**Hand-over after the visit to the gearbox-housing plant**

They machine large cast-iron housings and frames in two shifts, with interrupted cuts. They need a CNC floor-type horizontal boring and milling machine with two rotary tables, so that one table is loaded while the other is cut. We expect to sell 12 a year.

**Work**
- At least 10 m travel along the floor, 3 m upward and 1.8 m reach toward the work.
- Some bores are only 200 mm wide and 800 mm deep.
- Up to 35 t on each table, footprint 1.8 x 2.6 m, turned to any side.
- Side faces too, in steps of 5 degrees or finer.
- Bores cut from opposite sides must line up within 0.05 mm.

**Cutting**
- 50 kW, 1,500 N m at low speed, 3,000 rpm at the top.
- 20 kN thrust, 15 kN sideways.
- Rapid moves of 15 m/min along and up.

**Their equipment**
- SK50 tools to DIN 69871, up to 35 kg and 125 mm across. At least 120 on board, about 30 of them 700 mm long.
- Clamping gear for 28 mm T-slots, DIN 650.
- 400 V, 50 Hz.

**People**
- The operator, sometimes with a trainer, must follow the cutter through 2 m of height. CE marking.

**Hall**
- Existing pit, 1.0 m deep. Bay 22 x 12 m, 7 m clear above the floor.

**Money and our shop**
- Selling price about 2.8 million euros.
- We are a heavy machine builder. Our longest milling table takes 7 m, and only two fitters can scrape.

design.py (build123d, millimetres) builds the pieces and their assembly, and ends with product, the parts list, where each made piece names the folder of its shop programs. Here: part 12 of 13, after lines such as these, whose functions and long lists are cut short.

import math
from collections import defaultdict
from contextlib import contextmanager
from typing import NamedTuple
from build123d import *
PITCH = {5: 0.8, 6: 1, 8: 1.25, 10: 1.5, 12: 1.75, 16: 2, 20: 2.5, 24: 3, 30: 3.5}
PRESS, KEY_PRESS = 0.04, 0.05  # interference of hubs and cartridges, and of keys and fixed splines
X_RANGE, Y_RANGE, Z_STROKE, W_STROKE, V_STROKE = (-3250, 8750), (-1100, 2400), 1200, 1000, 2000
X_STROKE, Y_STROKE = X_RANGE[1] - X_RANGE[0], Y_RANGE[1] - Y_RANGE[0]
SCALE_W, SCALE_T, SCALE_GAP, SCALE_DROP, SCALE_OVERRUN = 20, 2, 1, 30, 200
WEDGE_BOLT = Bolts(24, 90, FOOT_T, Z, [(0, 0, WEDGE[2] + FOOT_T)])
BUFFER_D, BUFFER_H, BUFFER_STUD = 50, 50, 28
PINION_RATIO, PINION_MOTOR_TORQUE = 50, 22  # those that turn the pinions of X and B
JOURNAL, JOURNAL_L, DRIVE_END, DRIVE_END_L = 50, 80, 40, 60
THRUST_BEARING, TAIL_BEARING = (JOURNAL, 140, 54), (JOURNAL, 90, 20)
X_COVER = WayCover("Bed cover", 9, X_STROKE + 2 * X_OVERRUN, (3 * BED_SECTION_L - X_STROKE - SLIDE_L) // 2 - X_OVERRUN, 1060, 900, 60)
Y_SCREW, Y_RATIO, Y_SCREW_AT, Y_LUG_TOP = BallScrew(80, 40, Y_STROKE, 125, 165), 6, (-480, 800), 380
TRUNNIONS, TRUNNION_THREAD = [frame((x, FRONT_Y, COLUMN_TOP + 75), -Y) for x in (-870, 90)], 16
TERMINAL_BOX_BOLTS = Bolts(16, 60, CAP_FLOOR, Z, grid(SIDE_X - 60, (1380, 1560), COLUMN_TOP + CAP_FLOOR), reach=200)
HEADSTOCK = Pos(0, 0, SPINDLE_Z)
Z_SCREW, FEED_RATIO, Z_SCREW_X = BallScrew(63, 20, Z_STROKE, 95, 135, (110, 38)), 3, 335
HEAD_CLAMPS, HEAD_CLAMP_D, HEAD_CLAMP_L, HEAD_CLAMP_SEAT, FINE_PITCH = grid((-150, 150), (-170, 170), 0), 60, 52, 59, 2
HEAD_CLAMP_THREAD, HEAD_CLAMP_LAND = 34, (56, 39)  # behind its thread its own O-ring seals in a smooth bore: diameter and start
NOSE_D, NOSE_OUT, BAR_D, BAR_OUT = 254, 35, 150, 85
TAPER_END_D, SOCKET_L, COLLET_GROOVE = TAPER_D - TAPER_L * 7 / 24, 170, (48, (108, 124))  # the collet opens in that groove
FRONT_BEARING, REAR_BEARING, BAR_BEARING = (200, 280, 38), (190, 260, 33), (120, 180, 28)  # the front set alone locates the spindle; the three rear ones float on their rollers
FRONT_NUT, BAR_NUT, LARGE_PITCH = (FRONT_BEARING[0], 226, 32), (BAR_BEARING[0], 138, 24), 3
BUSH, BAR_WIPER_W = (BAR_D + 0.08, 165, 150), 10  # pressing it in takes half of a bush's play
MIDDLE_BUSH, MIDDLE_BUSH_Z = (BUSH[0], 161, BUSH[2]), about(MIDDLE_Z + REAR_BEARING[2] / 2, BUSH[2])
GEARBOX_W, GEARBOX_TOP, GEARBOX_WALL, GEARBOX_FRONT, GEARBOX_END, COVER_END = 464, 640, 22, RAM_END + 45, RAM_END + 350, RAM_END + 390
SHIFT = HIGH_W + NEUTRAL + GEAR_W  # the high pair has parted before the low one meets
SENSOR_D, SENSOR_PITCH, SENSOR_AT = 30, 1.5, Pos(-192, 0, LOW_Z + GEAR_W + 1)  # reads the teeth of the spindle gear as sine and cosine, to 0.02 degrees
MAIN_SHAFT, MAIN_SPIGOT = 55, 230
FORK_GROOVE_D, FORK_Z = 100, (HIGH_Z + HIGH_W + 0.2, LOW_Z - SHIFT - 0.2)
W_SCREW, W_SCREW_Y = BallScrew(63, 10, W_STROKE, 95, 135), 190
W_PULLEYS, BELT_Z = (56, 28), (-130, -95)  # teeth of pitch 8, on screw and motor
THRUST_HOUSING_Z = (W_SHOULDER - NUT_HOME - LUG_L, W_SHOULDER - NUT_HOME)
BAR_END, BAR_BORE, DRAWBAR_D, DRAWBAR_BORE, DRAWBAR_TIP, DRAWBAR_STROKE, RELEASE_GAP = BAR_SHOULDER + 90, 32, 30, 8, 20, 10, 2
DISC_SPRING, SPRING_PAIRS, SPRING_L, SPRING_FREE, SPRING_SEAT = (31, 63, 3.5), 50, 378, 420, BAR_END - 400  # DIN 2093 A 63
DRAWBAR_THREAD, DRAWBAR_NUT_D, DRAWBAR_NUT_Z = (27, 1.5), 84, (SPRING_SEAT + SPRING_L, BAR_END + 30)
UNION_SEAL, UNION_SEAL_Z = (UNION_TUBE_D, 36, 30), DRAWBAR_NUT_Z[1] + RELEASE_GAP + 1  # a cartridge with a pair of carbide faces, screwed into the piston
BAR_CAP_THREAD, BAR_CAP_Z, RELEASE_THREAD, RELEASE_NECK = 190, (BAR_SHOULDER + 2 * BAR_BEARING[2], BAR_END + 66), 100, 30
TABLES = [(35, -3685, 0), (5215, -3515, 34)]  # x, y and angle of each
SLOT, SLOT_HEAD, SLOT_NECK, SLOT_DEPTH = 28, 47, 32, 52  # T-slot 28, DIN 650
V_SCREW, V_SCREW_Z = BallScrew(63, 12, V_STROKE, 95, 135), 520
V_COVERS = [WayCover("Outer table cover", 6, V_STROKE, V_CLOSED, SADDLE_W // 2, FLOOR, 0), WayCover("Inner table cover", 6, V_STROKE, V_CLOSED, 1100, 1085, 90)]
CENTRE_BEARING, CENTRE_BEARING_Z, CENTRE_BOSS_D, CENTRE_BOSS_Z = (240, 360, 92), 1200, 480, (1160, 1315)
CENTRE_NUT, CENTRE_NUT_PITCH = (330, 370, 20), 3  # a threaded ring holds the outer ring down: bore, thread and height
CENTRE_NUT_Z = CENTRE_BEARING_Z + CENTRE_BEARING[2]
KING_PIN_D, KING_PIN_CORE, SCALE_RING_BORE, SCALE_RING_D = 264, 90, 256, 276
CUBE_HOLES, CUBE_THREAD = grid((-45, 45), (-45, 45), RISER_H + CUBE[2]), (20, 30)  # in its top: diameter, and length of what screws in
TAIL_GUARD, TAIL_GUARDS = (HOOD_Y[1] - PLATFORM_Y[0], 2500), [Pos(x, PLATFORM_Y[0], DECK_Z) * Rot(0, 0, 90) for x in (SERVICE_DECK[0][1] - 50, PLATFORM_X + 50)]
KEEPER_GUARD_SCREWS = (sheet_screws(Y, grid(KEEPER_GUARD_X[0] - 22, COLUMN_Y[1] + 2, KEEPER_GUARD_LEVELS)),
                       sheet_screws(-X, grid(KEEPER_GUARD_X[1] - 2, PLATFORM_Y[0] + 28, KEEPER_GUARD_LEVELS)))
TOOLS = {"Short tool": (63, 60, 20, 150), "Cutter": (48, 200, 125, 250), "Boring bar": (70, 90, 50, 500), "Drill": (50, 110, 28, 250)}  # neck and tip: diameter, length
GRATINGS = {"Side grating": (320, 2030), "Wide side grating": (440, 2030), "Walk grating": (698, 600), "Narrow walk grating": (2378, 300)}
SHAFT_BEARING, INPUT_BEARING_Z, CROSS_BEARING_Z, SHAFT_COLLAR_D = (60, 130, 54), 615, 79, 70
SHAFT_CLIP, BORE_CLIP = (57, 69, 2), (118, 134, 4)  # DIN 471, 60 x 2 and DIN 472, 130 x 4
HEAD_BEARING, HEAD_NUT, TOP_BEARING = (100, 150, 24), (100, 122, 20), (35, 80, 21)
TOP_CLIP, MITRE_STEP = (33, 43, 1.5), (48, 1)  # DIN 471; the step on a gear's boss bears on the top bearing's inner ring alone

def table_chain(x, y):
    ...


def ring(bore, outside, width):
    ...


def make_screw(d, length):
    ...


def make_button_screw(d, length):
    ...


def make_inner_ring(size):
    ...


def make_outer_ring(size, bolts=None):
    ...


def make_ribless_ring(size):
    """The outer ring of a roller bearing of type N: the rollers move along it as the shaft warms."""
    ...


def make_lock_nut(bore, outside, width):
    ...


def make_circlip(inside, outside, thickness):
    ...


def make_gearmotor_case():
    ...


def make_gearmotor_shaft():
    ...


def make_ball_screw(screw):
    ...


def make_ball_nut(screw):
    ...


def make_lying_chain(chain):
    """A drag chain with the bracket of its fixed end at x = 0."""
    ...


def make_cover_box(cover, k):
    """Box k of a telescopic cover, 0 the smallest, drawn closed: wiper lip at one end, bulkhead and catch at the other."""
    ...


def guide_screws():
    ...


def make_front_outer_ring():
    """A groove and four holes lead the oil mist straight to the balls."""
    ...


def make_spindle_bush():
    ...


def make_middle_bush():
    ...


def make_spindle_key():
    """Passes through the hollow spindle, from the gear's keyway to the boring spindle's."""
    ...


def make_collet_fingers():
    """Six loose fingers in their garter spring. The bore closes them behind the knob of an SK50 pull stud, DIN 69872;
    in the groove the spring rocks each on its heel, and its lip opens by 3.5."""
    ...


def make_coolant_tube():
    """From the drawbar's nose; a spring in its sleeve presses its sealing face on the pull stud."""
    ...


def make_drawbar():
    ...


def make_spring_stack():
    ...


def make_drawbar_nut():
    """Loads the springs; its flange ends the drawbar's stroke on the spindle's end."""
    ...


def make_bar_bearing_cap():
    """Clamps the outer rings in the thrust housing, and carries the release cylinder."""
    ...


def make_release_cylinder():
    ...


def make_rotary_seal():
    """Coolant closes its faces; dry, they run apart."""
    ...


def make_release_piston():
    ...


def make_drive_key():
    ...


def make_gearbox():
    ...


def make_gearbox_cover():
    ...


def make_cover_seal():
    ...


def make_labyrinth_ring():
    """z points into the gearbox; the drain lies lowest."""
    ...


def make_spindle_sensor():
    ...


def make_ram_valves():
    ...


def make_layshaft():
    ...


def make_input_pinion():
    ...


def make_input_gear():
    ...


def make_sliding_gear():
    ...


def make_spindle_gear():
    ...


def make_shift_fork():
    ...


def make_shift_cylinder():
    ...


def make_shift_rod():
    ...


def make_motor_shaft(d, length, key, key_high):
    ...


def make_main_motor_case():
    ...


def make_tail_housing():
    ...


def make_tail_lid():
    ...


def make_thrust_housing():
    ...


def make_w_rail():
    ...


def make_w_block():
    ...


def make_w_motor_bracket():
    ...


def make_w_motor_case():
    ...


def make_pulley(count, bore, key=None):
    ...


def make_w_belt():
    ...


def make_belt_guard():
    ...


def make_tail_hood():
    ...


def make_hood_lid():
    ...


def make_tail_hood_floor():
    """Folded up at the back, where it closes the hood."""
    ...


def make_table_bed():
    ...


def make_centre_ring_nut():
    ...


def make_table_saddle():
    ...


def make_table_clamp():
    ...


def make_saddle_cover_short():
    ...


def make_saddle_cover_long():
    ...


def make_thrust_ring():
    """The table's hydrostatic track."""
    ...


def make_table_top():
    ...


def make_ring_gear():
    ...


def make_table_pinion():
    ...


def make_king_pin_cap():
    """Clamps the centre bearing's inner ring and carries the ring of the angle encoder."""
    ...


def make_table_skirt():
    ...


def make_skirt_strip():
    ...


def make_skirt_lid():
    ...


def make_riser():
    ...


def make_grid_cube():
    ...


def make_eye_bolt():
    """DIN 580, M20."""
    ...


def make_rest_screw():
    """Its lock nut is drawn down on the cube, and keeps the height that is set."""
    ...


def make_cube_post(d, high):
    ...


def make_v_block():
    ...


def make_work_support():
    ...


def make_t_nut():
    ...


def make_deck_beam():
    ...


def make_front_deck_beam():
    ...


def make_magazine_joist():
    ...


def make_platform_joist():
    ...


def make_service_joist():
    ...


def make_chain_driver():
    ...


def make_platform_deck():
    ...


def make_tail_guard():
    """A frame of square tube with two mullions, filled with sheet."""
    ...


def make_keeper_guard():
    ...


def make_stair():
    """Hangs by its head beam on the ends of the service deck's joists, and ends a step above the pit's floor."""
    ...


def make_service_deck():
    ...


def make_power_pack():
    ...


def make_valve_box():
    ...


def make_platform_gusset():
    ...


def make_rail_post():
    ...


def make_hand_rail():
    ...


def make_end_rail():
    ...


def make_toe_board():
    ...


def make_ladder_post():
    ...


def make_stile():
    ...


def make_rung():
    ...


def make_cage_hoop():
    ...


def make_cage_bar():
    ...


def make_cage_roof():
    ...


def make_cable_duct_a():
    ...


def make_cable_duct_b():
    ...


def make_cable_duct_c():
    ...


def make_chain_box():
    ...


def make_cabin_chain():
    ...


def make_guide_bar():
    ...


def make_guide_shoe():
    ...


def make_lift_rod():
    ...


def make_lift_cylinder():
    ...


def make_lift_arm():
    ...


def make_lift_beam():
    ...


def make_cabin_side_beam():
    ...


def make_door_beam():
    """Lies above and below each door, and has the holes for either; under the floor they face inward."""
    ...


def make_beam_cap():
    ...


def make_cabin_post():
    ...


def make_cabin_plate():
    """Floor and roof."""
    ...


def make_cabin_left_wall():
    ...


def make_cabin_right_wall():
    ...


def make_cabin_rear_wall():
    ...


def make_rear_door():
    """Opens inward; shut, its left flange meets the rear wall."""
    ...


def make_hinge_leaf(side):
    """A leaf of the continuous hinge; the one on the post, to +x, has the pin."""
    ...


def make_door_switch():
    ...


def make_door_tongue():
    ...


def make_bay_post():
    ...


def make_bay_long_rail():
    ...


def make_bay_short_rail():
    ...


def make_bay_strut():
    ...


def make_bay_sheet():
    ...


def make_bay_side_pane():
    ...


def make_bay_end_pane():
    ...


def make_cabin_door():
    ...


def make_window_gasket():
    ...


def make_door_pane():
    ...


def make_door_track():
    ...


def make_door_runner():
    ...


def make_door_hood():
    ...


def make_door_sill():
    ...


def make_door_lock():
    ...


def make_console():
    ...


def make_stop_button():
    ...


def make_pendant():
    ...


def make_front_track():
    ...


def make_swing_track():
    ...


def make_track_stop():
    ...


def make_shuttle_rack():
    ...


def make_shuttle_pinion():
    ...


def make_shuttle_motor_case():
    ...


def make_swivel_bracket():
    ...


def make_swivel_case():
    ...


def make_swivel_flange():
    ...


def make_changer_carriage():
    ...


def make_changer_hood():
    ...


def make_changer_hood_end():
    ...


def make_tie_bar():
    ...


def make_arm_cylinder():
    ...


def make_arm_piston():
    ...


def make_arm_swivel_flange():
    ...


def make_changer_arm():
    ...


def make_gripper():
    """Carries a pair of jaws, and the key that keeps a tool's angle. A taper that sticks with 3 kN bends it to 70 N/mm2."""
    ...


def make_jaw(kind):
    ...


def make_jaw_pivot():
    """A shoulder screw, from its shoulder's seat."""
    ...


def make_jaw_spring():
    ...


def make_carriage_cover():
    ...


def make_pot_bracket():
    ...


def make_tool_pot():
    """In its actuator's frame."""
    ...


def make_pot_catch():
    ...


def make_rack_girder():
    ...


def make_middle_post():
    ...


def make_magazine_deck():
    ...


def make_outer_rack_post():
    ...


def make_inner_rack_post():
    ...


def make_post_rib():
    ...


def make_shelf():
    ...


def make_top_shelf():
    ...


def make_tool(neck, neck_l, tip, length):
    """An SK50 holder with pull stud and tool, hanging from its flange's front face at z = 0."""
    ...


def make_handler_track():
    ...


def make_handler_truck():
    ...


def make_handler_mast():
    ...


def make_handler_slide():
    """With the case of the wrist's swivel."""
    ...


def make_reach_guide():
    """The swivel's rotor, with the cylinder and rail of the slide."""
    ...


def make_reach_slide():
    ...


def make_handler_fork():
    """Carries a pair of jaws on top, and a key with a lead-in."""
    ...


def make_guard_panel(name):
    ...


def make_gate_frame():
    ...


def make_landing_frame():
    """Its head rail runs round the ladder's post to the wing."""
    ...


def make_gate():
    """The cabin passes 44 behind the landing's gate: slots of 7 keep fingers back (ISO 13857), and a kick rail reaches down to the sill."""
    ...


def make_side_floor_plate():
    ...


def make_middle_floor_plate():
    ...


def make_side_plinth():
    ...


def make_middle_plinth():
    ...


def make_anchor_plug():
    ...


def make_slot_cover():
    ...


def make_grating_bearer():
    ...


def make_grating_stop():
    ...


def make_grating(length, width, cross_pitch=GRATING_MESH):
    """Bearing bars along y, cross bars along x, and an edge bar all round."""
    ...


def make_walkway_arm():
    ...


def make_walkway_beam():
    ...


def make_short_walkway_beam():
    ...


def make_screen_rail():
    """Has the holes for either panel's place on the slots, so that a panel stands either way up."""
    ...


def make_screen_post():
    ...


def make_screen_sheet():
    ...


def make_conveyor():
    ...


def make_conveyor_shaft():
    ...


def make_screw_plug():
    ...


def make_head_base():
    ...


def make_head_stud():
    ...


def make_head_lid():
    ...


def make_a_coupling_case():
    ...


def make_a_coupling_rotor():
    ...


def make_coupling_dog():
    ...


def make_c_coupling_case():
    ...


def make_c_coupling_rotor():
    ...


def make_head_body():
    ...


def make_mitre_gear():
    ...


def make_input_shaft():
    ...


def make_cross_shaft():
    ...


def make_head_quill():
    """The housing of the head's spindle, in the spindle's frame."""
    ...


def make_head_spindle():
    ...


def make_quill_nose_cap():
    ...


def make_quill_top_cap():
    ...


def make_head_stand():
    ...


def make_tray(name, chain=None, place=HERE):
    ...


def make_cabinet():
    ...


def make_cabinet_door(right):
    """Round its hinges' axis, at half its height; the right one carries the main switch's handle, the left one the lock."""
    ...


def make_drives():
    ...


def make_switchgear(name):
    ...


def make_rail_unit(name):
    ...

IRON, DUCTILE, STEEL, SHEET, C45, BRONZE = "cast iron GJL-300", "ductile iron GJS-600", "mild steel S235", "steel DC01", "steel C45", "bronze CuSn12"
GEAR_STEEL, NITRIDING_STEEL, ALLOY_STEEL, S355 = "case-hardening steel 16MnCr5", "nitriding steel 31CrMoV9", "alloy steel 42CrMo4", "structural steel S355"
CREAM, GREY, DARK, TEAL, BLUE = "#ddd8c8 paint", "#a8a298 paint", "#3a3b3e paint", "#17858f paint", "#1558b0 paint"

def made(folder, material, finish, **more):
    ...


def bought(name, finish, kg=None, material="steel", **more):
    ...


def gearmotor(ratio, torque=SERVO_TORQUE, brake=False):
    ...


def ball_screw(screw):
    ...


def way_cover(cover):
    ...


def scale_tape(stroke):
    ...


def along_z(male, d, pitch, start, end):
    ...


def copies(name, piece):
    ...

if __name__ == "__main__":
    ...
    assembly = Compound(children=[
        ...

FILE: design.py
        *copies("Collet fingers", make_collet_fingers()),  # Collet fingers
        *copies("Drawbar", make_drawbar()),  # Drawbar
        *copies("Coolant tube", make_coolant_tube()),  # Coolant tube
        *copies("Spring stack", make_spring_stack()),  # Spring stack
        *copies("Drawbar nut", make_drawbar_nut()),  # Drawbar nut
        *copies("Bar bearing cap", make_bar_bearing_cap()),  # Bar bearing cap
        *copies("Release cylinder", make_release_cylinder()),  # Release cylinder
        *copies("Release piston", make_release_piston()),  # Release piston
        *copies("Rotary seal", make_rotary_seal()),  # Rotary seal
        *copies("Spindle bush", make_spindle_bush()),  # Spindle bush
        *copies("Middle bush", make_middle_bush()),  # Middle bush
        *copies("Bar wiper", ring(BUSH[0], BUSH[1] + 2 * PRESS, BAR_WIPER_W)),  # Bar wiper
        *copies("Spindle key", make_spindle_key()),  # Spindle key
        *copies("Drive key", make_drive_key()),  # Drive key
        *copies("Front bearing outer ring", make_front_outer_ring()),  # Front bearing outer ring
        *copies("Front bearing inner ring", make_inner_ring(FRONT_BEARING)),  # Front bearing inner ring
        *copies("Rear bearing outer ring", make_ribless_ring(REAR_BEARING)),  # Rear bearing outer ring
        *copies("Rear bearing inner ring", make_inner_ring(REAR_BEARING)),  # Rear bearing inner ring
        *copies("Bar bearing outer ring", make_outer_ring(BAR_BEARING)),  # Bar bearing outer ring
        *copies("Bar bearing inner ring", make_inner_ring(BAR_BEARING)),  # Bar bearing inner ring
        *copies("Lock nut M200", make_lock_nut(*FRONT_NUT)),  # Lock nut M200
        *copies("Lock nut M120", make_lock_nut(*BAR_NUT)),  # Lock nut M120
        *copies("Gearbox", make_gearbox()),  # Gearbox
        *copies("Gearbox cover", make_gearbox_cover()),  # Gearbox cover
        *copies("Cover seal", make_cover_seal()),  # Cover seal
        *copies("Labyrinth ring", make_labyrinth_ring()),  # Labyrinth ring
        *copies("Spindle sensor", make_spindle_sensor()),  # Spindle sensor
        *copies("Ram valves", make_ram_valves()),  # Ram valves
        *copies("Layshaft", make_layshaft()),  # Layshaft
        *copies("Input pinion", make_input_pinion()),  # Input pinion
        *copies("Input gear", make_input_gear()),  # Input gear
        *copies("Sliding gear", make_sliding_gear()),  # Sliding gear
        *copies("Spindle gear", make_spindle_gear()),  # Spindle gear
        *copies("Shift fork", make_shift_fork()),  # Shift fork
        *copies("Shift cylinder", make_shift_cylinder()),  # Shift cylinder
        *copies("Shift rod", make_shift_rod()),  # Shift rod
        *copies("Main motor case", make_main_motor_case()),  # Main motor case
        *copies("Main motor shaft", make_motor_shaft(MAIN_SHAFT, 110, 16, 4)),  # Main motor shaft
        *copies("Tail housing", make_tail_housing()),  # Tail housing
        *copies("Tail hood", make_tail_hood()),  # Tail hood
        *copies("Tail hood floor", make_tail_hood_floor()),  # Tail hood floor
        *copies("Hood lid", make_hood_lid()),  # Hood lid
        *copies("Tail lid", make_tail_lid()),  # Tail lid
        *copies("Thrust housing", make_thrust_housing()),  # Thrust housing
        *copies("W rail", make_w_rail()),  # W rail
        *copies("W block", make_w_block()),  # W block
        *copies("W ball screw", make_ball_screw(W_SCREW)),  # W ball screw
        *copies("W ball nut", make_ball_nut(W_SCREW)),  # W ball nut
        *copies("W motor bracket", make_w_motor_bracket()),  # W motor bracket
        *copies("W motor case", make_w_motor_case()),  # W motor case
        *copies("W motor shaft", make_motor_shaft(35, 79, 10, 3)),  # W motor shaft
        *copies("Screw pulley", make_pulley(W_PULLEYS[0], DRIVE_END - PRESS)),  # Screw pulley
        *copies("Motor pulley", make_pulley(W_PULLEYS[1], 35 - PRESS, (10, 3.3))),  # Motor pulley
        *copies("W belt", make_w_belt()),  # W belt
        *copies("Belt guard", make_belt_guard()),  # Belt guard
        *copies("Table bed", make_table_bed()),  # Table bed
        *copies("Table saddle", make_table_saddle()),  # Table saddle
        *copies("Saddle cover short", make_saddle_cover_short()),  # Saddle cover short
        *copies("Saddle cover long", make_saddle_cover_long()),  # Saddle cover long
        *copies("Thrust ring", make_thrust_ring()),  # Thrust ring
        *copies("Table top", make_table_top()),  # Table top
        *copies("Ring gear", make_ring_gear()),  # Ring gear
        *copies("Table pinion", make_table_pinion()),  # Table pinion
        *copies("King pin cap", make_king_pin_cap()),  # King pin cap
        *copies("Table skirt", make_table_skirt()),  # Table skirt
        *copies("Skirt strip", make_skirt_strip()),  # Skirt strip
        *copies("Skirt lid", make_skirt_lid()),  # Skirt lid
        *copies("Riser", make_riser()),  # Riser
        *copies("V block", make_v_block()),  # V block
        *copies("Work support", make_work_support()),  # Work support
        *copies("Grid cube", make_grid_cube()),  # Grid cube
        *copies("Eye bolt", make_eye_bolt()),  # Eye bolt
        *copies("Support post", make_cube_post(75, 100)),  # Support post
        *copies("Clamping stud", make_cube_post(CUBE_THREAD[0], 400)),  # Clamping stud

        *copies("Rest screw", make_rest_screw()),  # Rest screw
        *copies("T nut", make_t_nut()),  # T nut
        *copies("Centre bearing outer ring", make_outer_ring(CENTRE_BEARING)),  # Centre bearing outer ring
        *copies("Centre bearing inner ring", make_inner_ring(CENTRE_BEARING)),  # Centre bearing inner ring
        *copies("Centre ring nut", make_centre_ring_nut()),  # Centre ring nut
        *copies("Scale ring", ring(SCALE_RING_BORE, SCALE_RING_D, SCALE_W)),  # Scale ring
        *copies("Table clamp", make_table_clamp()),  # Table clamp
        *copies("Table chain 1", make_lying_chain(table_chain(*TABLES[0][:2]))),  # Table chain 1
        *copies("Table chain 2", make_lying_chain(table_chain(*TABLES[1][:2]))),  # Table chain 2
        *copies("Pinion gearmotor case", make_gearmotor_case()),  # Pinion gearmotor case
        *copies("Pinion gearmotor shaft", make_gearmotor_shaft()),  # Pinion gearmotor shaft
        *copies("V ball screw", make_ball_screw(V_SCREW)),  # V ball screw
        *copies("V ball nut", make_ball_nut(V_SCREW)),  # V ball nut
        *copies("Outer table cover box 1", make_cover_box(V_COVERS[0], 0)),  # Outer table cover box 1
        *copies("Outer table cover box 2", make_cover_box(V_COVERS[0], 1)),  # Outer table cover box 2
        *copies("Outer table cover box 3", make_cover_box(V_COVERS[0], 2)),  # Outer table cover box 3
        *copies("Outer table cover box 4", make_cover_box(V_COVERS[0], 3)),  # Outer table cover box 4
        *copies("Outer table cover box 5", make_cover_box(V_COVERS[0], 4)),  # Outer table cover box 5
        *copies("Outer table cover box 6", make_cover_box(V_COVERS[0], 5)),  # Outer table cover box 6
        *copies("Inner table cover box 1", make_cover_box(V_COVERS[1], 0)),  # Inner table cover box 1
        *copies("Inner table cover box 2", make_cover_box(V_COVERS[1], 1)),  # Inner table cover box 2
        *copies("Inner table cover box 3", make_cover_box(V_COVERS[1], 2)),  # Inner table cover box 3
        *copies("Inner table cover box 4", make_cover_box(V_COVERS[1], 3)),  # Inner table cover box 4
        *copies("Inner table cover box 5", make_cover_box(V_COVERS[1], 4)),  # Inner table cover box 5
        *copies("Inner table cover box 6", make_cover_box(V_COVERS[1], 5)),  # Inner table cover box 6
        *copies("Deck beam", make_deck_beam()),  # Deck beam
        *copies("Front deck beam", make_front_deck_beam()),  # Front deck beam
        *copies("Magazine joist", make_magazine_joist()),  # Magazine joist
        *copies("Rack girder", make_rack_girder()),  # Rack girder
        *copies("Platform joist", make_platform_joist()),  # Platform joist
        *copies("Service joist", make_service_joist()),  # Service joist
        *copies("Chain driver", make_chain_driver()),  # Chain driver
        *copies("Magazine deck", make_magazine_deck()),  # Magazine deck
        *copies("Service deck", make_service_deck()),  # Service deck
        *copies("Platform deck", make_platform_deck()),  # Platform deck
        *copies("Platform gusset", make_platform_gusset()),  # Platform gusset
        *copies("Rail post", make_rail_post()),  # Rail post
        *copies("Hand rail", make_hand_rail()),  # Hand rail
        *copies("End rail", make_end_rail()),  # End rail
        *copies("Toe board", make_toe_board()),  # Toe board
        *copies("Tail guard", make_tail_guard()),  # Tail guard
        *copies("Keeper guard", make_keeper_guard()),  # Keeper guard
        *copies("Stair", make_stair()),  # Stair
        *copies("Power pack", make_power_pack()),  # Power pack
        *copies("Cabinet", make_cabinet()),  # Cabinet
        *copies("Left cabinet door", make_cabinet_door(False)),  # Left cabinet door
        *copies("Right cabinet door", make_cabinet_door(True)),  # Right cabinet door
        *copies("Drives", make_drives()),  # Drives
        *copies("Main switch", make_switchgear("Main switch")),  # Main switch
        *copies("Line contactor", make_switchgear("Line contactor")),  # Line contactor
        *copies("Motor starters", make_rail_unit("Motor starters")),  # Motor starters
        *copies("Power supply", make_rail_unit("Power supply")),  # Power supply
        *copies("Controller", make_rail_unit("Controller")),  # Controller
        *copies("Safety relay", make_rail_unit("Safety relay")),  # Safety relay
        *copies("Terminal strip", make_rail_unit("Terminal strip")),  # Terminal strip
        *copies("Column tray", make_tray("Column tray")),  # Column tray
        *copies("Hose tray", make_tray("Hose tray")),  # Hose tray
        *copies("Runway tray", make_tray("Runway tray")),  # Runway tray
        *copies("Tables tray", make_tray("Tables tray")),  # Tables tray
        *copies("Top tray", make_tray("Top tray")),  # Top tray
        *copies("Feeder tray", make_tray("Feeder tray", "X")),  # Feeder tray
        *copies("Headstock tray", make_tray("Headstock tray", "Y", HEADSTOCK)),  # Headstock tray
        *copies("Ram tray", make_tray("Ram tray", "Z", HEADSTOCK)),  # Ram tray
        *copies("Cabin duct", make_tray("Cabin duct")),  # Cabin duct
        *copies("Ladder post", make_ladder_post()),  # Ladder post
        *copies("Stile", make_stile()),  # Stile
        *copies("Rung", make_rung()),  # Rung
        *copies("Cage hoop", make_cage_hoop()),  # Cage hoop
        *copies("Cage bar", make_cage_bar()),  # Cage bar
        *copies("Cage roof", make_cage_roof()),  # Cage roof
        *copies("Cable duct a", make_cable_duct_a()),  # Cable duct a
        *copies("Cable duct b", make_cable_duct_b()),  # Cable duct b
        *copies("Cable duct c", make_cable_duct_c()),  # Cable duct c
        *copies("Chain box", make_chain_box()),  # Chain box
        *copies("Cabin chain", make_cabin_chain()),  # Cabin chain
        *copies("Guide bar", make_guide_bar()),  # Guide bar
        *copies("Guide shoe", make_guide_shoe()),  # Guide shoe
        *copies("Lift cylinder", make_lift_cylinder()),  # Lift cylinder
        *copies("Lift rod", make_lift_rod()),  # Lift rod
        *copies("Lift arm", make_lift_arm()),  # Lift arm
        *copies("Lift beam", make_lift_beam()),  # Lift beam
        *copies("Cabin side beam", make_cabin_side_beam()),  # Cabin side beam
        *copies("Door beam", make_door_beam()),  # Door beam
        *copies("Beam cap", make_beam_cap()),  # Beam cap
        *copies("Cabin post", make_cabin_post()),  # Cabin post
        *copies("Cabin plate", make_cabin_plate()),  # Cabin plate
        *copies("Cabin left wall", make_cabin_left_wall()),  # Cabin left wall
        *copies("Cabin right wall", make_cabin_right_wall()),  # Cabin right wall
        *copies("Cabin rear wall", make_cabin_rear_wall()),  # Cabin rear wall
        *copies("Rear door", make_rear_door()),  # Rear door
        *copies("Post hinge leaf", make_hinge_leaf(1)),  # Post hinge leaf
        *copies("Door hinge leaf", make_hinge_leaf(-1)),  # Door hinge leaf
        *copies("Bay post", make_bay_post()),  # Bay post
        *copies("Bay long rail", make_bay_long_rail()),  # Bay long rail
        *copies("Bay short rail", make_bay_short_rail()),  # Bay short rail
        *copies("Bay strut", make_bay_strut()),  # Bay strut
        *copies("Bay sheet", make_bay_sheet()),  # Bay sheet
        *copies("Bay side pane", make_bay_side_pane()),  # Bay side pane
        *copies("Bay end pane", make_bay_end_pane()),  # Bay end pane
        *copies("Cabin door", make_cabin_door()),  # Cabin door
        *copies("Door pane", make_door_pane()),  # Door pane
        *copies("Window gasket", make_window_gasket()),  # Window gasket
        *copies("Door track", make_door_track()),  # Door track
        *copies("Door runner", make_door_runner()),  # Door runner
        *copies("Door hood", make_door_hood()),  # Door hood
        *copies("Door sill", make_door_sill()),  # Door sill
        *copies("Door lock", make_door_lock()),  # Door lock
        *copies("Door switch", make_door_switch()),  # Door switch
        *copies("Door tongue", make_door_tongue()),  # Door tongue
        *copies("Console", make_console()),  # Console
        *copies("Stop button", make_stop_button()),  # Stop button
        *copies("Pendant", make_pendant()),  # Pendant
        *copies("Front track", make_front_track()),  # Front track
        *copies("Swing track", make_swing_track()),  # Swing track
        *copies("Track stop", make_track_stop()),  # Track stop
        *copies("Swivel bracket", make_swivel_bracket()),  # Swivel bracket
        *copies("Swivel case", make_swivel_case()),  # Swivel case
        *copies("Swivel flange", make_swivel_flange()),  # Swivel flange
        *copies("Shuttle rack", make_shuttle_rack()),  # Shuttle rack
        *copies("Shuttle pinion", make_shuttle_pinion()),  # Shuttle pinion
        *copies("Shuttle motor case", make_shuttle_motor_case()),  # Shuttle motor case
        *copies("Shuttle motor shaft", make_motor_shaft(22, 48, 6, 2.5)),  # Shuttle motor shaft
        *copies("Changer carriage", make_changer_carriage()),  # Changer carriage
        *copies("Changer hood", make_changer_hood()),  # Changer hood
        *copies("Changer hood end", make_changer_hood_end()),  # Changer hood end
        *copies("Tie bar", make_tie_bar()),  # Tie bar
        *copies("Arm cylinder", make_arm_cylinder()),  # Arm cylinder
        *copies("Arm piston", make_arm_piston()),  # Arm piston
        *copies("Arm swivel flange", make_arm_swivel_flange()),  # Arm swivel flange
        *copies("Carriage cover", make_carriage_cover()),  # Carriage cover
        *copies("Pot bracket", make_pot_bracket()),  # Pot bracket
        *copies("Tool pot", make_tool_pot()),  # Tool pot
        *copies("Pot catch", make_pot_catch()),  # Pot catch
        *copies("Changer arm", make_changer_arm()),  # Changer arm
        *copies("Gripper", make_gripper()),  # Gripper
        *copies("Gripper jaw", make_jaw("Gripper")),  # Gripper jaw
        *copies("Jaw pivot", make_jaw_pivot()),  # Jaw pivot
        *copies("Jaw spring", make_jaw_spring()),  # Jaw spring
        *copies("Valve box", make_valve_box()),  # Valve box
        *copies("Outer rack post", make_outer_rack_post()),  # Outer rack post
        *copies("Inner rack post", make_inner_rack_post()),  # Inner rack post
        *copies("Post rib", make_post_rib()),  # Post rib
        *copies("Shelf", make_shelf()),  # Shelf
        *copies("Top shelf", make_top_shelf()),  # Top shelf
        *copies("Middle post", make_middle_post()),  # Middle post
        *copies("Short tool", make_tool(*TOOLS["Short tool"])),  # Short tool
        *copies("Cutter", make_tool(*TOOLS["Cutter"])),  # Cutter
        *copies("Boring bar", make_tool(*TOOLS["Boring bar"])),  # Boring bar
        *copies("Drill", make_tool(*TOOLS["Drill"])),  # Drill
        *copies("Handler track", make_handler_track()),  # Handler track
        *copies("Handler truck", make_handler_truck()),  # Handler truck
        *copies("Handler mast", make_handler_mast()),  # Handler mast
        *copies("Handler slide", make_handler_slide()),  # Handler slide
        *copies("Reach guide", make_reach_guide()),  # Reach guide
        *copies("Reach slide", make_reach_slide()),  # Reach slide
        *copies("Handler fork", make_handler_fork()),  # Handler fork
        *copies("Fork jaw", make_jaw("Fork")),  # Fork jaw
        *copies("End guard", make_guard_panel("End guard")),  # End guard
        *copies("Side guard", make_guard_panel("Side guard")),  # Side guard
        *copies("Gate frame", make_gate_frame()),  # Gate frame
        *copies("Landing frame", make_landing_frame()),  # Landing frame
        *copies("Gate", make_gate()),  # Gate
        *copies("Side plinth", make_side_plinth()),  # Side plinth
        *copies("Side floor plate", make_side_floor_plate()),  # Side floor plate
        *copies("Middle plinth", make_middle_plinth()),  # Middle plinth
        *copies("Middle floor plate", make_middle_floor_plate()),  # Middle floor plate
        *copies("Anchor plug", make_anchor_plug()),  # Anchor plug
        *copies("Slot cover", make_slot_cover()),  # Slot cover
        *copies("Grating bearer", make_grating_bearer()),  # Grating bearer
        *copies("Grating stop", make_grating_stop()),  # Grating stop
        *copies("Side grating", make_grating(*GRATINGS["Side grating"])),  # Side grating
        *copies("Wide side grating", make_grating(*GRATINGS["Wide side grating"])),  # Wide side grating
        *copies("Walk grating", make_grating(*GRATINGS["Walk grating"], 100)),  # Walk grating
        *copies("Narrow walk grating", make_grating(*GRATINGS["Narrow walk grating"], 100)),  # Narrow walk grating
        *copies("Walkway arm", make_walkway_arm()),  # Walkway arm
        *copies("Walkway beam", make_walkway_beam()),  # Walkway beam
        *copies("Short walkway beam", make_short_walkway_beam()),  # Short walkway beam
        *copies("Screen rail", make_screen_rail()),  # Screen rail
        *copies("Screen post", make_screen_post()),  # Screen post
        *copies("Screen sheet", make_screen_sheet()),  # Screen sheet
        *copies("Conveyor", make_conveyor()),  # Conveyor
        *copies("Conveyor shaft", make_conveyor_shaft()),  # Conveyor shaft
        *copies("Head base", make_head_base()),  # Head base
        *copies("Head body", make_head_body()),  # Head body
        *copies("Head quill", make_head_quill()),  # Head quill
        *copies("Head spindle", make_head_spindle()),  # Head spindle
        *copies("Input shaft", make_input_shaft()),  # Input shaft
        *copies("Cross shaft", make_cross_shaft()),  # Cross shaft
        *copies("Mitre gear", make_mitre_gear()),  # Mitre gear
        *copies("Bearing 3312 outer ring", make_outer_ring(SHAFT_BEARING)),  # Bearing 3312 outer ring
        *copies("Bearing 3312 inner ring", make_inner_ring(SHAFT_BEARING)),  # Bearing 3312 inner ring
        *copies("Circlip 60", make_circlip(*SHAFT_CLIP)),  # Circlip 60
        *copies("Circlip 130", make_circlip(*BORE_CLIP)),  # Circlip 130
        *copies("Lock nut M100", make_lock_nut(*HEAD_NUT)),  # Lock nut M100
        *copies("Bearing 307 outer ring", make_outer_ring(TOP_BEARING)),  # Bearing 307 outer ring
        *copies("Bearing 307 inner ring", make_inner_ring(TOP_BEARING)),  # Bearing 307 inner ring
        *copies("Circlip 35", make_circlip(*TOP_CLIP)),  # Circlip 35
        *copies("Quill nose cap", make_quill_nose_cap()),  # Quill nose cap
        *copies("Quill top cap", make_quill_top_cap()),  # Quill top cap
        *copies("Head lid", make_head_lid()),  # Head lid
        *copies("Screw plug", make_screw_plug()),  # Screw plug
        *copies("Head stud", make_head_stud()),  # Head stud
        *copies("C coupling case", make_c_coupling_case()),  # C coupling case
        *copies("C coupling rotor", make_c_coupling_rotor()),  # C coupling rotor
        *copies("A coupling case", make_a_coupling_case()),  # A coupling case
        *copies("A coupling rotor", make_a_coupling_rotor()),  # A coupling rotor
        *copies("Coupling dog", make_coupling_dog()),  # Coupling dog
        *copies("Head bearing outer ring", make_outer_ring(HEAD_BEARING)),  # Head bearing outer ring
        *copies("Head bearing inner ring", make_inner_ring(HEAD_BEARING)),  # Head bearing inner ring
        *copies("Head stand", make_head_stand()),  # Head stand
        *copies("Button screw M6x12", make_button_screw(6, 12)),  # Button screw M6x12
        *copies("Button screw M10x25", make_button_screw(10, 25)),  # Button screw M10x25
        *copies("Screw M8x16", make_screw(8, 16)),  # Screw M8x16
        *copies("Screw M8x25", make_screw(8, 25)),  # Screw M8x25
        *copies("Screw M10x70", make_screw(10, 70)),  # Screw M10x70
        *copies("Screw M12x40", make_screw(12, 40)),  # Screw M12x40
        *copies("Screw M12x60", make_screw(12, 60)),  # Screw M12x60
        *copies("Screw M16x30", make_screw(16, 30)),  # Screw M16x30
        *copies("Screw M16x50", make_screw(16, 50)),  # Screw M16x50
        *copies("Screw M16x60", make_screw(16, 60)),  # Screw M16x60
        *copies("Screw M20x220", make_screw(20, 220)),  # Screw M20x220
        *copies("Screw M24x50", make_screw(24, 50)),  # Screw M24x50
        *copies("Screw M24x90", make_screw(24, 90)),  # Screw M24x90
        *copies("Screw M24x300", make_screw(24, 300)),  # Screw M24x300
        *copies("Screw M30x130", make_screw(30, 130)),  # Screw M30x130
    ])

    product = {
        "name": "CNC floor-type horizontal boring and milling machine",
        "yearly": 12,
        "pieces": {
            "Levelling wedge": bought("bolt-on levelling wedge 250 x 160 x 72, 20000 kg", "grey paint", 15.8, "cast iron", threads=WEDGE_BOLT.threads()),
            "Buffer": bought("rubber buffer 50 x 50, stud M10 x 28", "black rubber", 0.16, threads=along_z(True, 10, 1.5, 0, -BUFFER_STUD)),
            "X buffer": bought("hydraulic safety buffer, body 64 with collar, stroke 100, 8 kJ", "blackened steel", 3.7),
            "Slide way liner": made("slide_way_liner", BRONZE, "bronze"),
            "Slide guide liner": made("slide_guide_liner", BRONZE, "bronze"),
            "Saddle way liner": made("saddle_way_liner", BRONZE, "bronze"),
            "Saddle guide liner": made("saddle_guide_liner", BRONZE, "bronze"),
            "Headstock way liner": made("headstock_way_liner", BRONZE, "bronze"),
            "Headstock guide liner": made("headstock_guide_liner", BRONZE, "bronze"),
            "Ram liner": made("ram_liner", BRONZE, "bronze"),
            "Ram side liner": made("ram_side_liner", BRONZE, "bronze"),
            "Keeper": made("keeper", C45, "steel"),
            "Flow controller": bought("hydrostatic flow controller block, 15 outlets with O-rings, 40 bar, with filter and 24 V pressure switch", "blackened steel", 16),
            "Scale head": bought("absolute inductive reading head, 0.1 micron, IP67, 5 V", DARK, 0.3, "aluminium"),
            "X scale": bought(scale_tape(X_STROKE), "stainless steel", 3.8),
            "Y scale": bought(scale_tape(Y_STROKE), "stainless steel", 1.1),
            "Z scale": bought(scale_tape(Z_STROKE), "steel"),
            "V scale": bought(scale_tape(V_STROKE), "stainless steel", 0.7),
            "Way oil unit": bought("hydrostatic oil unit 250 l, 400 V 4 kW, 40 and 160 bar, with return pump, filters, accumulator and chiller", TEAL, 340),
            "Supply box": bought("connection box 550 x 300 x 450, IP65, with four 400 A single-pole inlets, two heavy-duty sockets and couplings for coolant and air", CREAM, 28),
            "Table box": bought("connection box 550 x 300 x 450, IP65, with twelve round sockets", CREAM, 22),
            "Drive lantern": made("drive_lantern", IRON, GREY),
            "Coupling": bought("bellows coupling 500 N m, 124 x 133, clamp hubs 40 and 55", "aluminium", 4.8),
            "Thrust bearing outer ring": bought("flanged axial angular contact bearing 50 x 140 x 54", "steel", 3.8),
            "Thrust bearing inner ring": bought("flanged axial angular contact bearing 50 x 140 x 54", "steel", 0.9),
            "Lock nut M50": bought("precision lock nut M50 x 1.5, 70 x 14", "blackened steel", 0.2, threads=along_z(False, JOURNAL, 1.5, 0, 14)),
            "Bearing 210 outer ring": bought("cylindrical roller bearing NUP 210 E, 50 x 90 x 20, 75 kN", "steel", 0.26),
            "Bearing 210 inner ring": bought("cylindrical roller bearing NUP 210 E, 50 x 90 x 20, 75 kN", "steel", 0.2),
            "Circlip 50": bought("circlip DIN 471, 50 x 2", "blackened steel", 0.01, "spring steel", flexible=True),
            "Bed section": made("bed_section", IRON, GREY),
            "Column slide": made("column_slide", IRON, GREY),
            "End stop": made("end_stop", STEEL, "yellow paint"),
            "Rack": bought("ground rack and pinion set, circular pitch 20, 18 teeth, racks 3000", "steel"),
            "Rack pinion": bought("ground rack and pinion set, circular pitch 20, 18 teeth, racks 3000", "steel"),
            "Bed cover box 1": bought(way_cover(X_COVER), "stainless steel"),
            "Bed cover box 2": bought(way_cover(X_COVER), "stainless steel"),
            "Bed cover box 3": bought(way_cover(X_COVER), "stainless steel"),
            "Bed cover box 4": bought(way_cover(X_COVER), "stainless steel"),
            "Bed cover box 5": bought(way_cover(X_COVER), "stainless steel"),
            "Bed cover box 6": bought(way_cover(X_COVER), "stainless steel"),
            "Bed cover box 7": bought(way_cover(X_COVER), "stainless steel"),
            "Bed cover box 8": bought(way_cover(X_COVER), "stainless steel"),
            "Bed cover box 9": bought(way_cover(X_COVER), "stainless steel"),
            "Chain trough": made("chain_trough", STEEL, GREY),
            "X drag chain": bought("drag chain 64 x 300 inside, R 400, travel 12000", "black plastic", 55, "PA6-GF30"),
            "Y drag chain": bought("drag chain 90 x 84 inside, R 300, travel 3500, hanging", "black plastic", 15, "PA6-GF30"),
            "Z drag chain": bought("drag chain 50 x 100 inside, R 150, travel 1200", "black plastic", 3, "PA6-GF30"),
            "Column": made("column", IRON, CREAM),
            "Dowel": bought("hardened dowel pin ISO 8734, 20 m6 x 100", "steel", 0.245),
            "Column cap": made("column_cap", IRON, GREY),
            "Y gearmotor case": bought(gearmotor(Y_RATIO, brake=True), "black paint", 60),
            "Y gearmotor shaft": bought(gearmotor(Y_RATIO, brake=True), "steel", 6),
            "Y ball screw": bought(ball_screw(Y_SCREW), "steel", threads=along_z(True, JOURNAL, 1.5, -80, -THRUST_BEARING[2])),
            "Y ball nut": bought(ball_screw(Y_SCREW), "steel"),
            "Balance cylinder": bought("hydraulic counterbalance cylinder 110 x 1750 with rope sheave, 200 bar", "black paint", 135),
            "Balance plunger": bought("hydraulic counterbalance cylinder 110 x 1750 with rope sheave, 200 bar", "chrome", 150),
            "Balance sheave": bought("hydraulic counterbalance cylinder 110 x 1750 with rope sheave, 200 bar", "steel", 28),
            "Rope end": bought("swaged stud M20 for wire rope 16", "zinc steel", 0.5, threads=along_z(True, 20, 2.5, 0, -40)),
            "Front upright": made("front_upright", STEEL, CREAM),
            "Rear upright": made("rear_upright", STEEL, GREY),
            "Upright foot": made("upright_foot", STEEL, GREY),
            "Upright head": made("upright_head", STEEL, GREY),
            "Lintel": made("lintel", STEEL, GREY),
            "Cable rest": made("cable_rest", STEEL, CREAM),
            "Side panel": made("side_panel", SHEET, CREAM),
            "Top side panel": made("top_side_panel", SHEET, CREAM),
            "Lower front cover": made("lower_front_cover", SHEET, GREY),
            "Middle front cover": made("middle_front_cover", SHEET, GREY),
            "Upper front cover": made("upper_front_cover", SHEET, GREY),
            "Core cover": made("core_cover", SHEET, CREAM),
            "Hose duct": made("hose_duct", STEEL, CREAM),
            "Guide bracket": made("guide_bracket", SHEET, GREY),
            "Corner strip": made("corner_strip", SHEET, CREAM),
            "Sign panel": made("sign_panel", SHEET, CREAM),
            "Name plate": made("name_plate", "aluminium 5052-H32", "#8aa3b5 paint"),
            "Hose arm": made("hose_arm", STEEL, TEAL),
            "Plate guide": bought("telescopic plate way cover with guides, 790 wide, travel 3500", GREY, None, "aluminium 6063-T6", threads=[t for screws in guide_screws() for t in screws.threads()]),
            "Apron": bought("telescopic plate way cover with guides, 790 wide, travel 3500", GREY),
            "Upper plate": bought("telescopic plate way cover with guides, 790 wide, travel 3500", "#85828a paint"),
            "Lower plate": bought("telescopic plate way cover with guides, 790 wide, travel 3500", "#98928c paint"),
            "Floodlight": bought("LED floodlight 24 V 100 W with bracket", "white paint", 3.5, "aluminium"),
            "Trunnion": bought("screw-in lifting trunnion M16", "steel", 1.8, threads=along_z(True, TRUNNION_THREAD, PITCH[TRUNNION_THREAD], 0, -20)),
            "Terminal box": bought("terminal box 330 x 420 x 115, IP65", CREAM, 7, threads=TERMINAL_BOX_BOLTS.threads()),
            "Headstock": made("headstock", DUCTILE, "#a39a8c paint"),
            "Wiper frame": made("wiper_frame", STEEL, "blackened steel"),
            "Ram wiper": bought("moulded way wiper for a ram 400 x 440", "black rubber", material="rubber PU"),
            "Round cover": made("round_cover", STEEL, "blackened steel"),
            "Apron lid": made("apron_lid", SHEET, "#98928c paint"),
            "Z beam": made("z_beam", IRON, GREY),
            "Feed gearmotor case": bought(gearmotor(FEED_RATIO), "black paint", 60),
            "Feed gearmotor shaft": bought(gearmotor(FEED_RATIO), "steel", 6),
            "Z ball screw": bought(ball_screw(Z_SCREW), "steel", threads=along_z(True, JOURNAL, 1.5, -80, -THRUST_BEARING[2])),
            "Z ball nut": bought(ball_screw(Z_SCREW), "steel"),
            "Ram": made("ram", DUCTILE, "steel"),
            "Ram face plate": made("ram_face_plate", C45, "steel"),
            "Head clamp": bought("screw-in spring pull clamp M60 x 2 with O-ring and back-up ring on its sealing land 56, 25 kN, released by oil", "steel", 1.1, threads=along_z(True, HEAD_CLAMP_D, FINE_PITCH, 0, HEAD_CLAMP_THREAD)),
            "O-ring": {"bought": "ORING 27x3"},
            "Feed O-ring": {"bought": "ORING 11x2"},
            "Hollow spindle": made("hollow_spindle", NITRIDING_STEEL, "steel"),
            "Boring spindle": made("boring_spindle", NITRIDING_STEEL, "steel"),
            "Tool collet": bought("tool gripper SK50, DIN 69872, M20, with six loose fingers", "blackened steel", threads=along_z(False, DRAWBAR_TIP, PITCH[DRAWBAR_TIP], SOCKET_L - DRAWBAR_TIP - 2, SOCKET_L)),
            "Collet fingers": bought("tool gripper SK50, DIN 69872, M20, with six loose fingers", "blackened steel"),
            "Drawbar": made("drawbar", ALLOY_STEEL, "steel", threads=along_z(True, *DRAWBAR_THREAD, *DRAWBAR_NUT_Z)),
            "Coolant tube": bought("sprung coolant tube with face seal, 11 x 39, stroke 10, 80 bar", "stainless steel", material="stainless steel"),
            "Spring stack": bought(f"disc spring stack, {2 * SPRING_PAIRS} x DIN 2093 A 63 in pairs, free length {SPRING_FREE}, 25 kN at {SPRING_L}", "blackened steel", 6.5, "spring steel"),
            "Drawbar nut": made("drawbar_nut", ALLOY_STEEL, "blackened steel", threads=along_z(False, *DRAWBAR_THREAD, *DRAWBAR_NUT_Z)),
            "Bar bearing cap": made("bar_bearing_cap", C45, "blackened steel", threads=along_z(True, BAR_CAP_THREAD, LARGE_PITCH, BAR_CAP_Z[0] + 10, THRUST_HOUSING_Z[1])),
            "Release cylinder": bought("tool release cylinder 80/50 x 12, 160 bar, M100 x 2, with rotary union and position sensor", "blackened steel", 6.5, threads=along_z(True, RELEASE_THREAD, FINE_PITCH, -RELEASE_NECK, 0)),
            "Release piston": bought("tool release cylinder 80/50 x 12, 160 bar, M100 x 2, with rotary union and position sensor", "chrome", 3, threads=along_z(False, UNION_SEAL[1], 1.5, UNION_SEAL_Z - BAR_CAP_Z[1] - 1, UNION_SEAL_Z - BAR_CAP_Z[1] + UNION_SEAL[2])),
            "Rotary seal": bought("balanced mechanical face seal cartridge, silicon carbide and FKM, 16 x M36 x 1.5, 80 bar, 10000 rpm", "stainless steel", 0.15, "stainless steel", threads=along_z(True, UNION_SEAL[1], 1.5, 0, UNION_SEAL[2])),
            "Spindle bush": made("spindle_bush", BRONZE, "bronze"),
            "Middle bush": bought(f"self-lubricating bronze bush with graphite plugs, {BAR_D} x {MIDDLE_BUSH[1]} x {BUSH[2]}", "bronze", material=BRONZE),
            "Bar wiper": bought("wiper ring 150 x 165 x 10 in a steel case", "black rubber", 0.12),
            "Spindle key": made("spindle_key", C45, "steel"),
            "Drive key": made("drive_key", C45, "blackened steel"),
            "Front bearing outer ring": bought("angular contact bearing 71940 for direct oil-air lubrication, 200 x 280 x 38, P4", "steel", 3),
            "Front bearing inner ring": bought("angular contact bearing 71940 for direct oil-air lubrication, 200 x 280 x 38, P4", "steel", 3.1),
            "Rear bearing outer ring": bought("hybrid cylindrical roller bearing N 1938, ribless outer ring, greased for life, 190 x 260 x 33, SP", "steel", 2.1),
            "Rear bearing inner ring": bought("hybrid cylindrical roller bearing N 1938, ribless outer ring, greased for life, 190 x 260 x 33, SP", "steel", 2.2),
            "Bar bearing outer ring": bought("sealed angular contact bearing 7024, 120 x 180 x 28, P4", "steel", 0.95),
            "Bar bearing inner ring": bought("sealed angular contact bearing 7024, 120 x 180 x 28, P4", "steel", 1.15),
            "Lock nut M200": bought("precision lock nut M200 x 3, 226 x 32", "blackened steel", 2.1, threads=along_z(False, FRONT_NUT[0], LARGE_PITCH, 0, FRONT_NUT[2])),
            "Lock nut M120": bought("precision lock nut M120 x 2, 138 x 24", "blackened steel", 0.7, threads=along_z(False, BAR_NUT[0], FINE_PITCH, 0, BAR_NUT[2])),
            "Gearbox": made("gearbox", IRON, GREY),
            "Gearbox cover": made("gearbox_cover", IRON, GREY),
            "Cover seal": bought("NBR square cord 3 x 3, spliced endless", "black rubber", material="rubber NBR"),
            "Labyrinth ring": made("labyrinth_ring", BRONZE, "bronze"),
            "Spindle sensor": bought("magnetic gear encoder M30 x 1.5, sine, cosine and reference track, 24 V", "stainless steel", 0.25, threads=along_z(True, SENSOR_D, SENSOR_PITCH, 0, COVER_END - SENSOR_AT.position.Z)),
            "Ram valves": bought("hydraulic manifold with four NG6 valves 24 V, reducing valve and oil-air mixer", "blackened steel", 26),
            "Layshaft": made("layshaft", GEAR_STEEL, "steel"),
            "Input pinion": made("input_pinion", GEAR_STEEL, "steel"),
            "Input gear": made("input_gear", GEAR_STEEL, "steel"),
            "Sliding gear": made("sliding_gear", GEAR_STEEL, "steel"),
            "Spindle gear": made("spindle_gear", GEAR_STEEL, "steel"),
            "Shift fork": made("shift_fork", BRONZE, "bronze"),
            "Shift cylinder": bought(f"hydraulic cylinder 40/22 x {SHIFT}, front flange, 40 bar, with two end switches", "black paint", 2.6),
            "Shift rod": bought(f"hydraulic cylinder 40/22 x {SHIFT}, front flange, 40 bar, with two end switches", "chrome", 0.9, threads=along_z(True, 20, PITCH[20], *(z - COVER_END for z in FORK_Z))),
            "Main motor case": bought("main spindle motor 400 V 60 kW, 1500 to 7000 rpm, with fan and encoder", "black paint", 332),
            "Main motor shaft": bought("main spindle motor 400 V 60 kW, 1500 to 7000 rpm, with fan and encoder", "steel", 11),
            "Tail housing": made("tail_housing", IRON, GREY),
            "Tail hood": made("tail_hood", SHEET, CREAM),
            "Tail hood floor": made("tail_hood_floor", SHEET, CREAM),
            "Hood lid": made("hood_lid", SHEET, CREAM),
            "Tail lid": made("tail_lid", SHEET, CREAM),

            "Thrust housing": made("thrust_housing", DUCTILE, "steel", threads=along_z(False, BAR_CAP_THREAD, LARGE_PITCH, BAR_CAP_Z[0] + 8, THRUST_HOUSING_Z[1])),
            "W rail": bought("roller guide rail 45 x 1450", "steel", 14.5),
            "W block": bought("roller runner block 45 with flange, 93 kN dynamic, 179 kN static", "steel", 3.2),
            "W ball screw": bought(ball_screw(W_SCREW), "steel", threads=along_z(True, JOURNAL, 1.5, -80, -THRUST_BEARING[2])),
            "W ball nut": bought(ball_screw(W_SCREW), "steel"),
            "W motor bracket": made("w_motor_bracket", DUCTILE, GREY),
            "W motor case": bought("servo motor 180 flange, 400 V, 42 N m, 3000 rpm", "black paint", 26),
            "W motor shaft": bought("servo motor 180 flange, 400 V, 42 N m, 3000 rpm", "steel", 4),
            "Screw pulley": bought("timing pulley 8M, 56 teeth, with taper bush 40", "steel", 4.5),
            "Motor pulley": bought("timing pulley 8M, 28 teeth, keyed bore 35", "steel", 1.2),
            "W belt": bought("timing belt 800-8M, 35 wide", "black rubber", 0.17, "rubber"),
            "Belt guard": made("belt_guard", SHEET, CREAM),
            "Table bed": made("table_bed", IRON, GREY),
            "Table saddle": made("table_saddle", IRON, GREY, threads=along_z(False, CENTRE_NUT[1], CENTRE_NUT_PITCH, CENTRE_NUT_Z, CENTRE_BOSS_Z[1])),
            "Saddle cover short": made("saddle_cover_short", SHEET, GREY),
            "Saddle cover long": made("saddle_cover_long", SHEET, GREY),
            "Thrust ring": made("thrust_ring", BRONZE, "bronze"),
            "Table top": made("table_top", IRON, "steel"),
            "Ring gear": made("ring_gear", "alloy steel 42CrMo4", "steel"),
            "Table pinion": made("table_pinion", GEAR_STEEL, "steel"),
            "King pin cap": made("king_pin_cap", C45, "steel"),
            "Table skirt": made("table_skirt", SHEET, "#e4e2dc paint"),
            "Skirt strip": made("skirt_strip", STEEL, "steel"),
            "Skirt lid": made("skirt_lid", SHEET, GREY),
            "Riser": made("riser", C45, "steel"),
            "V block": made("v_block", C45, "blackened steel"),
            "Work support": made("work_support", IRON, "steel"),
            "Grid cube": made("grid_cube", C45, "steel"),
            "Eye bolt": bought("eye bolt DIN 580, M20", "zinc steel", 0.45, threads=along_z(True, CUBE_THREAD[0], 2.5, 0, -CUBE_THREAD[1])),
            "Support post": bought("fixture support cylinder 75 x 100, hardened, stud M20", "steel", 3.5, threads=along_z(True, CUBE_THREAD[0], 2.5, 0, -CUBE_THREAD[1])),
            "Clamping stud": bought("clamping stud DIN 6379, M20, 430 long", "steel", 1.05, threads=along_z(True, CUBE_THREAD[0], 2.5, 0, -CUBE_THREAD[1])),
            "Rest screw": bought("adjustable rest pad M20, 80 long, with lock nut", "blackened steel", 0.28, threads=along_z(True, CUBE_THREAD[0], 2.5, 0, -CUBE_THREAD[1])),
            "T nut": bought("T-slot nut DIN 508, slot 28, M24", "blackened steel", 0.33, threads=along_z(False, 24, 3, 18 - SLOT_NECK, -18 - SLOT_NECK)),
            "Centre bearing outer ring": bought("double-row taper roller bearing 240 x 360 x 92", "steel", 17),
            "Centre bearing inner ring": bought("double-row taper roller bearing 240 x 360 x 92", "steel", 15),
            "Centre ring nut": made("centre_ring_nut", C45, "blackened steel", threads=along_z(True, CENTRE_NUT[1], CENTRE_NUT_PITCH, 0, CENTRE_NUT[2])),
            "Scale ring": bought("absolute angle scale ring 256 x 276 x 20", "stainless steel", 1.3),
            "Table clamp": bought("clamping cartridge 125 with collar, O-rings and keyed shoe 140 x 100 ground to R 780, stroke 3, 150 kN at 160 bar, spring return", "blackened steel", 14),
            "Table chain 1": bought("drag chain 26 x 100 inside, R 100, travel 2000", "black plastic", 2.6, "PA6-GF30"),
            "Table chain 2": bought("drag chain 26 x 100 inside, R 100, travel 2000", "black plastic", 2.6, "PA6-GF30"),
            "Pinion gearmotor case": bought(gearmotor(PINION_RATIO, PINION_MOTOR_TORQUE, True), "black paint", 55),
            "Pinion gearmotor shaft": bought(gearmotor(PINION_RATIO, PINION_MOTOR_TORQUE, True), "steel", 6),
            "V ball screw": bought(ball_screw(V_SCREW), "steel", threads=along_z(True, JOURNAL, 1.5, -80, -THRUST_BEARING[2])),
            "V ball nut": bought(ball_screw(V_SCREW), "steel"),
            "Outer table cover box 1": bought(way_cover(V_COVERS[0]), "stainless steel"),
            "Outer table cover box 2": bought(way_cover(V_COVERS[0]), "stainless steel"),
            "Outer table cover box 3": bought(way_cover(V_COVERS[0]), "stainless steel"),
            "Outer table cover box 4": bought(way_cover(V_COVERS[0]), "stainless steel"),
            "Outer table cover box 5": bought(way_cover(V_COVERS[0]), "stainless steel"),
            "Outer table cover box 6": bought(way_cover(V_COVERS[0]), "blackened steel"),
            "Inner table cover box 1": bought(way_cover(V_COVERS[1]), "stainless steel"),
            "Inner table cover box 2": bought(way_cover(V_COVERS[1]), "stainless steel"),
            "Inner table cover box 3": bought(way_cover(V_COVERS[1]), "stainless steel"),
            "Inner table cover box 4": bought(way_cover(V_COVERS[1]), "stainless steel"),
            "Inner table cover box 5": bought(way_cover(V_COVERS[1]), "stainless steel"),
            "Inner table cover box 6": bought(way_cover(V_COVERS[1]), "stainless steel"),
            "Deck beam": made("deck_beam", S355, GREY),
            "Front deck beam": made("front_deck_beam", S355, GREY),
            "Magazine joist": made("magazine_joist", S355, GREY),
            "Rack girder": made("rack_girder", S355, DARK),
            "Platform joist": made("platform_joist", STEEL, CREAM),
            "Service joist": made("service_joist", S355, DARK),
            "Chain driver": made("chain_driver", STEEL, GREY),
            "Magazine deck": made("magazine_deck", STEEL, DARK),
            "Service deck": made("service_deck", STEEL, DARK),
            "Platform deck": made("platform_deck", STEEL, DARK),
            "Platform gusset": made("platform_gusset", STEEL, CREAM),
            "Rail post": made("rail_post", STEEL, CREAM),
            "Hand rail": made("hand_rail", STEEL, CREAM),
            "End rail": made("end_rail", STEEL, CREAM),
            "Toe board": made("toe_board", STEEL, GREY),
            "Tail guard": bought("sheet steel guard panel 2950 x 2500 on foot plates", CREAM, 125, STEEL, threads=KEEPER_GUARD_SCREWS[1].at(TAIL_GUARDS[0].inverse()).threads()),
            "Keeper guard": made("keeper_guard", SHEET, CREAM),
            "Stair": bought("steel machine stair, 60 degrees, 760 wide, five grating treads, with head beam and hand rails", DARK, 62, STEEL),
            "Power pack": bought("hydraulic power pack 250 l, 400 V 11 kW, 40, 160 and 200 bar, with 120 l accumulator, safety block, filters, air unit, coolant valve and field bus module", TEAL, 780),
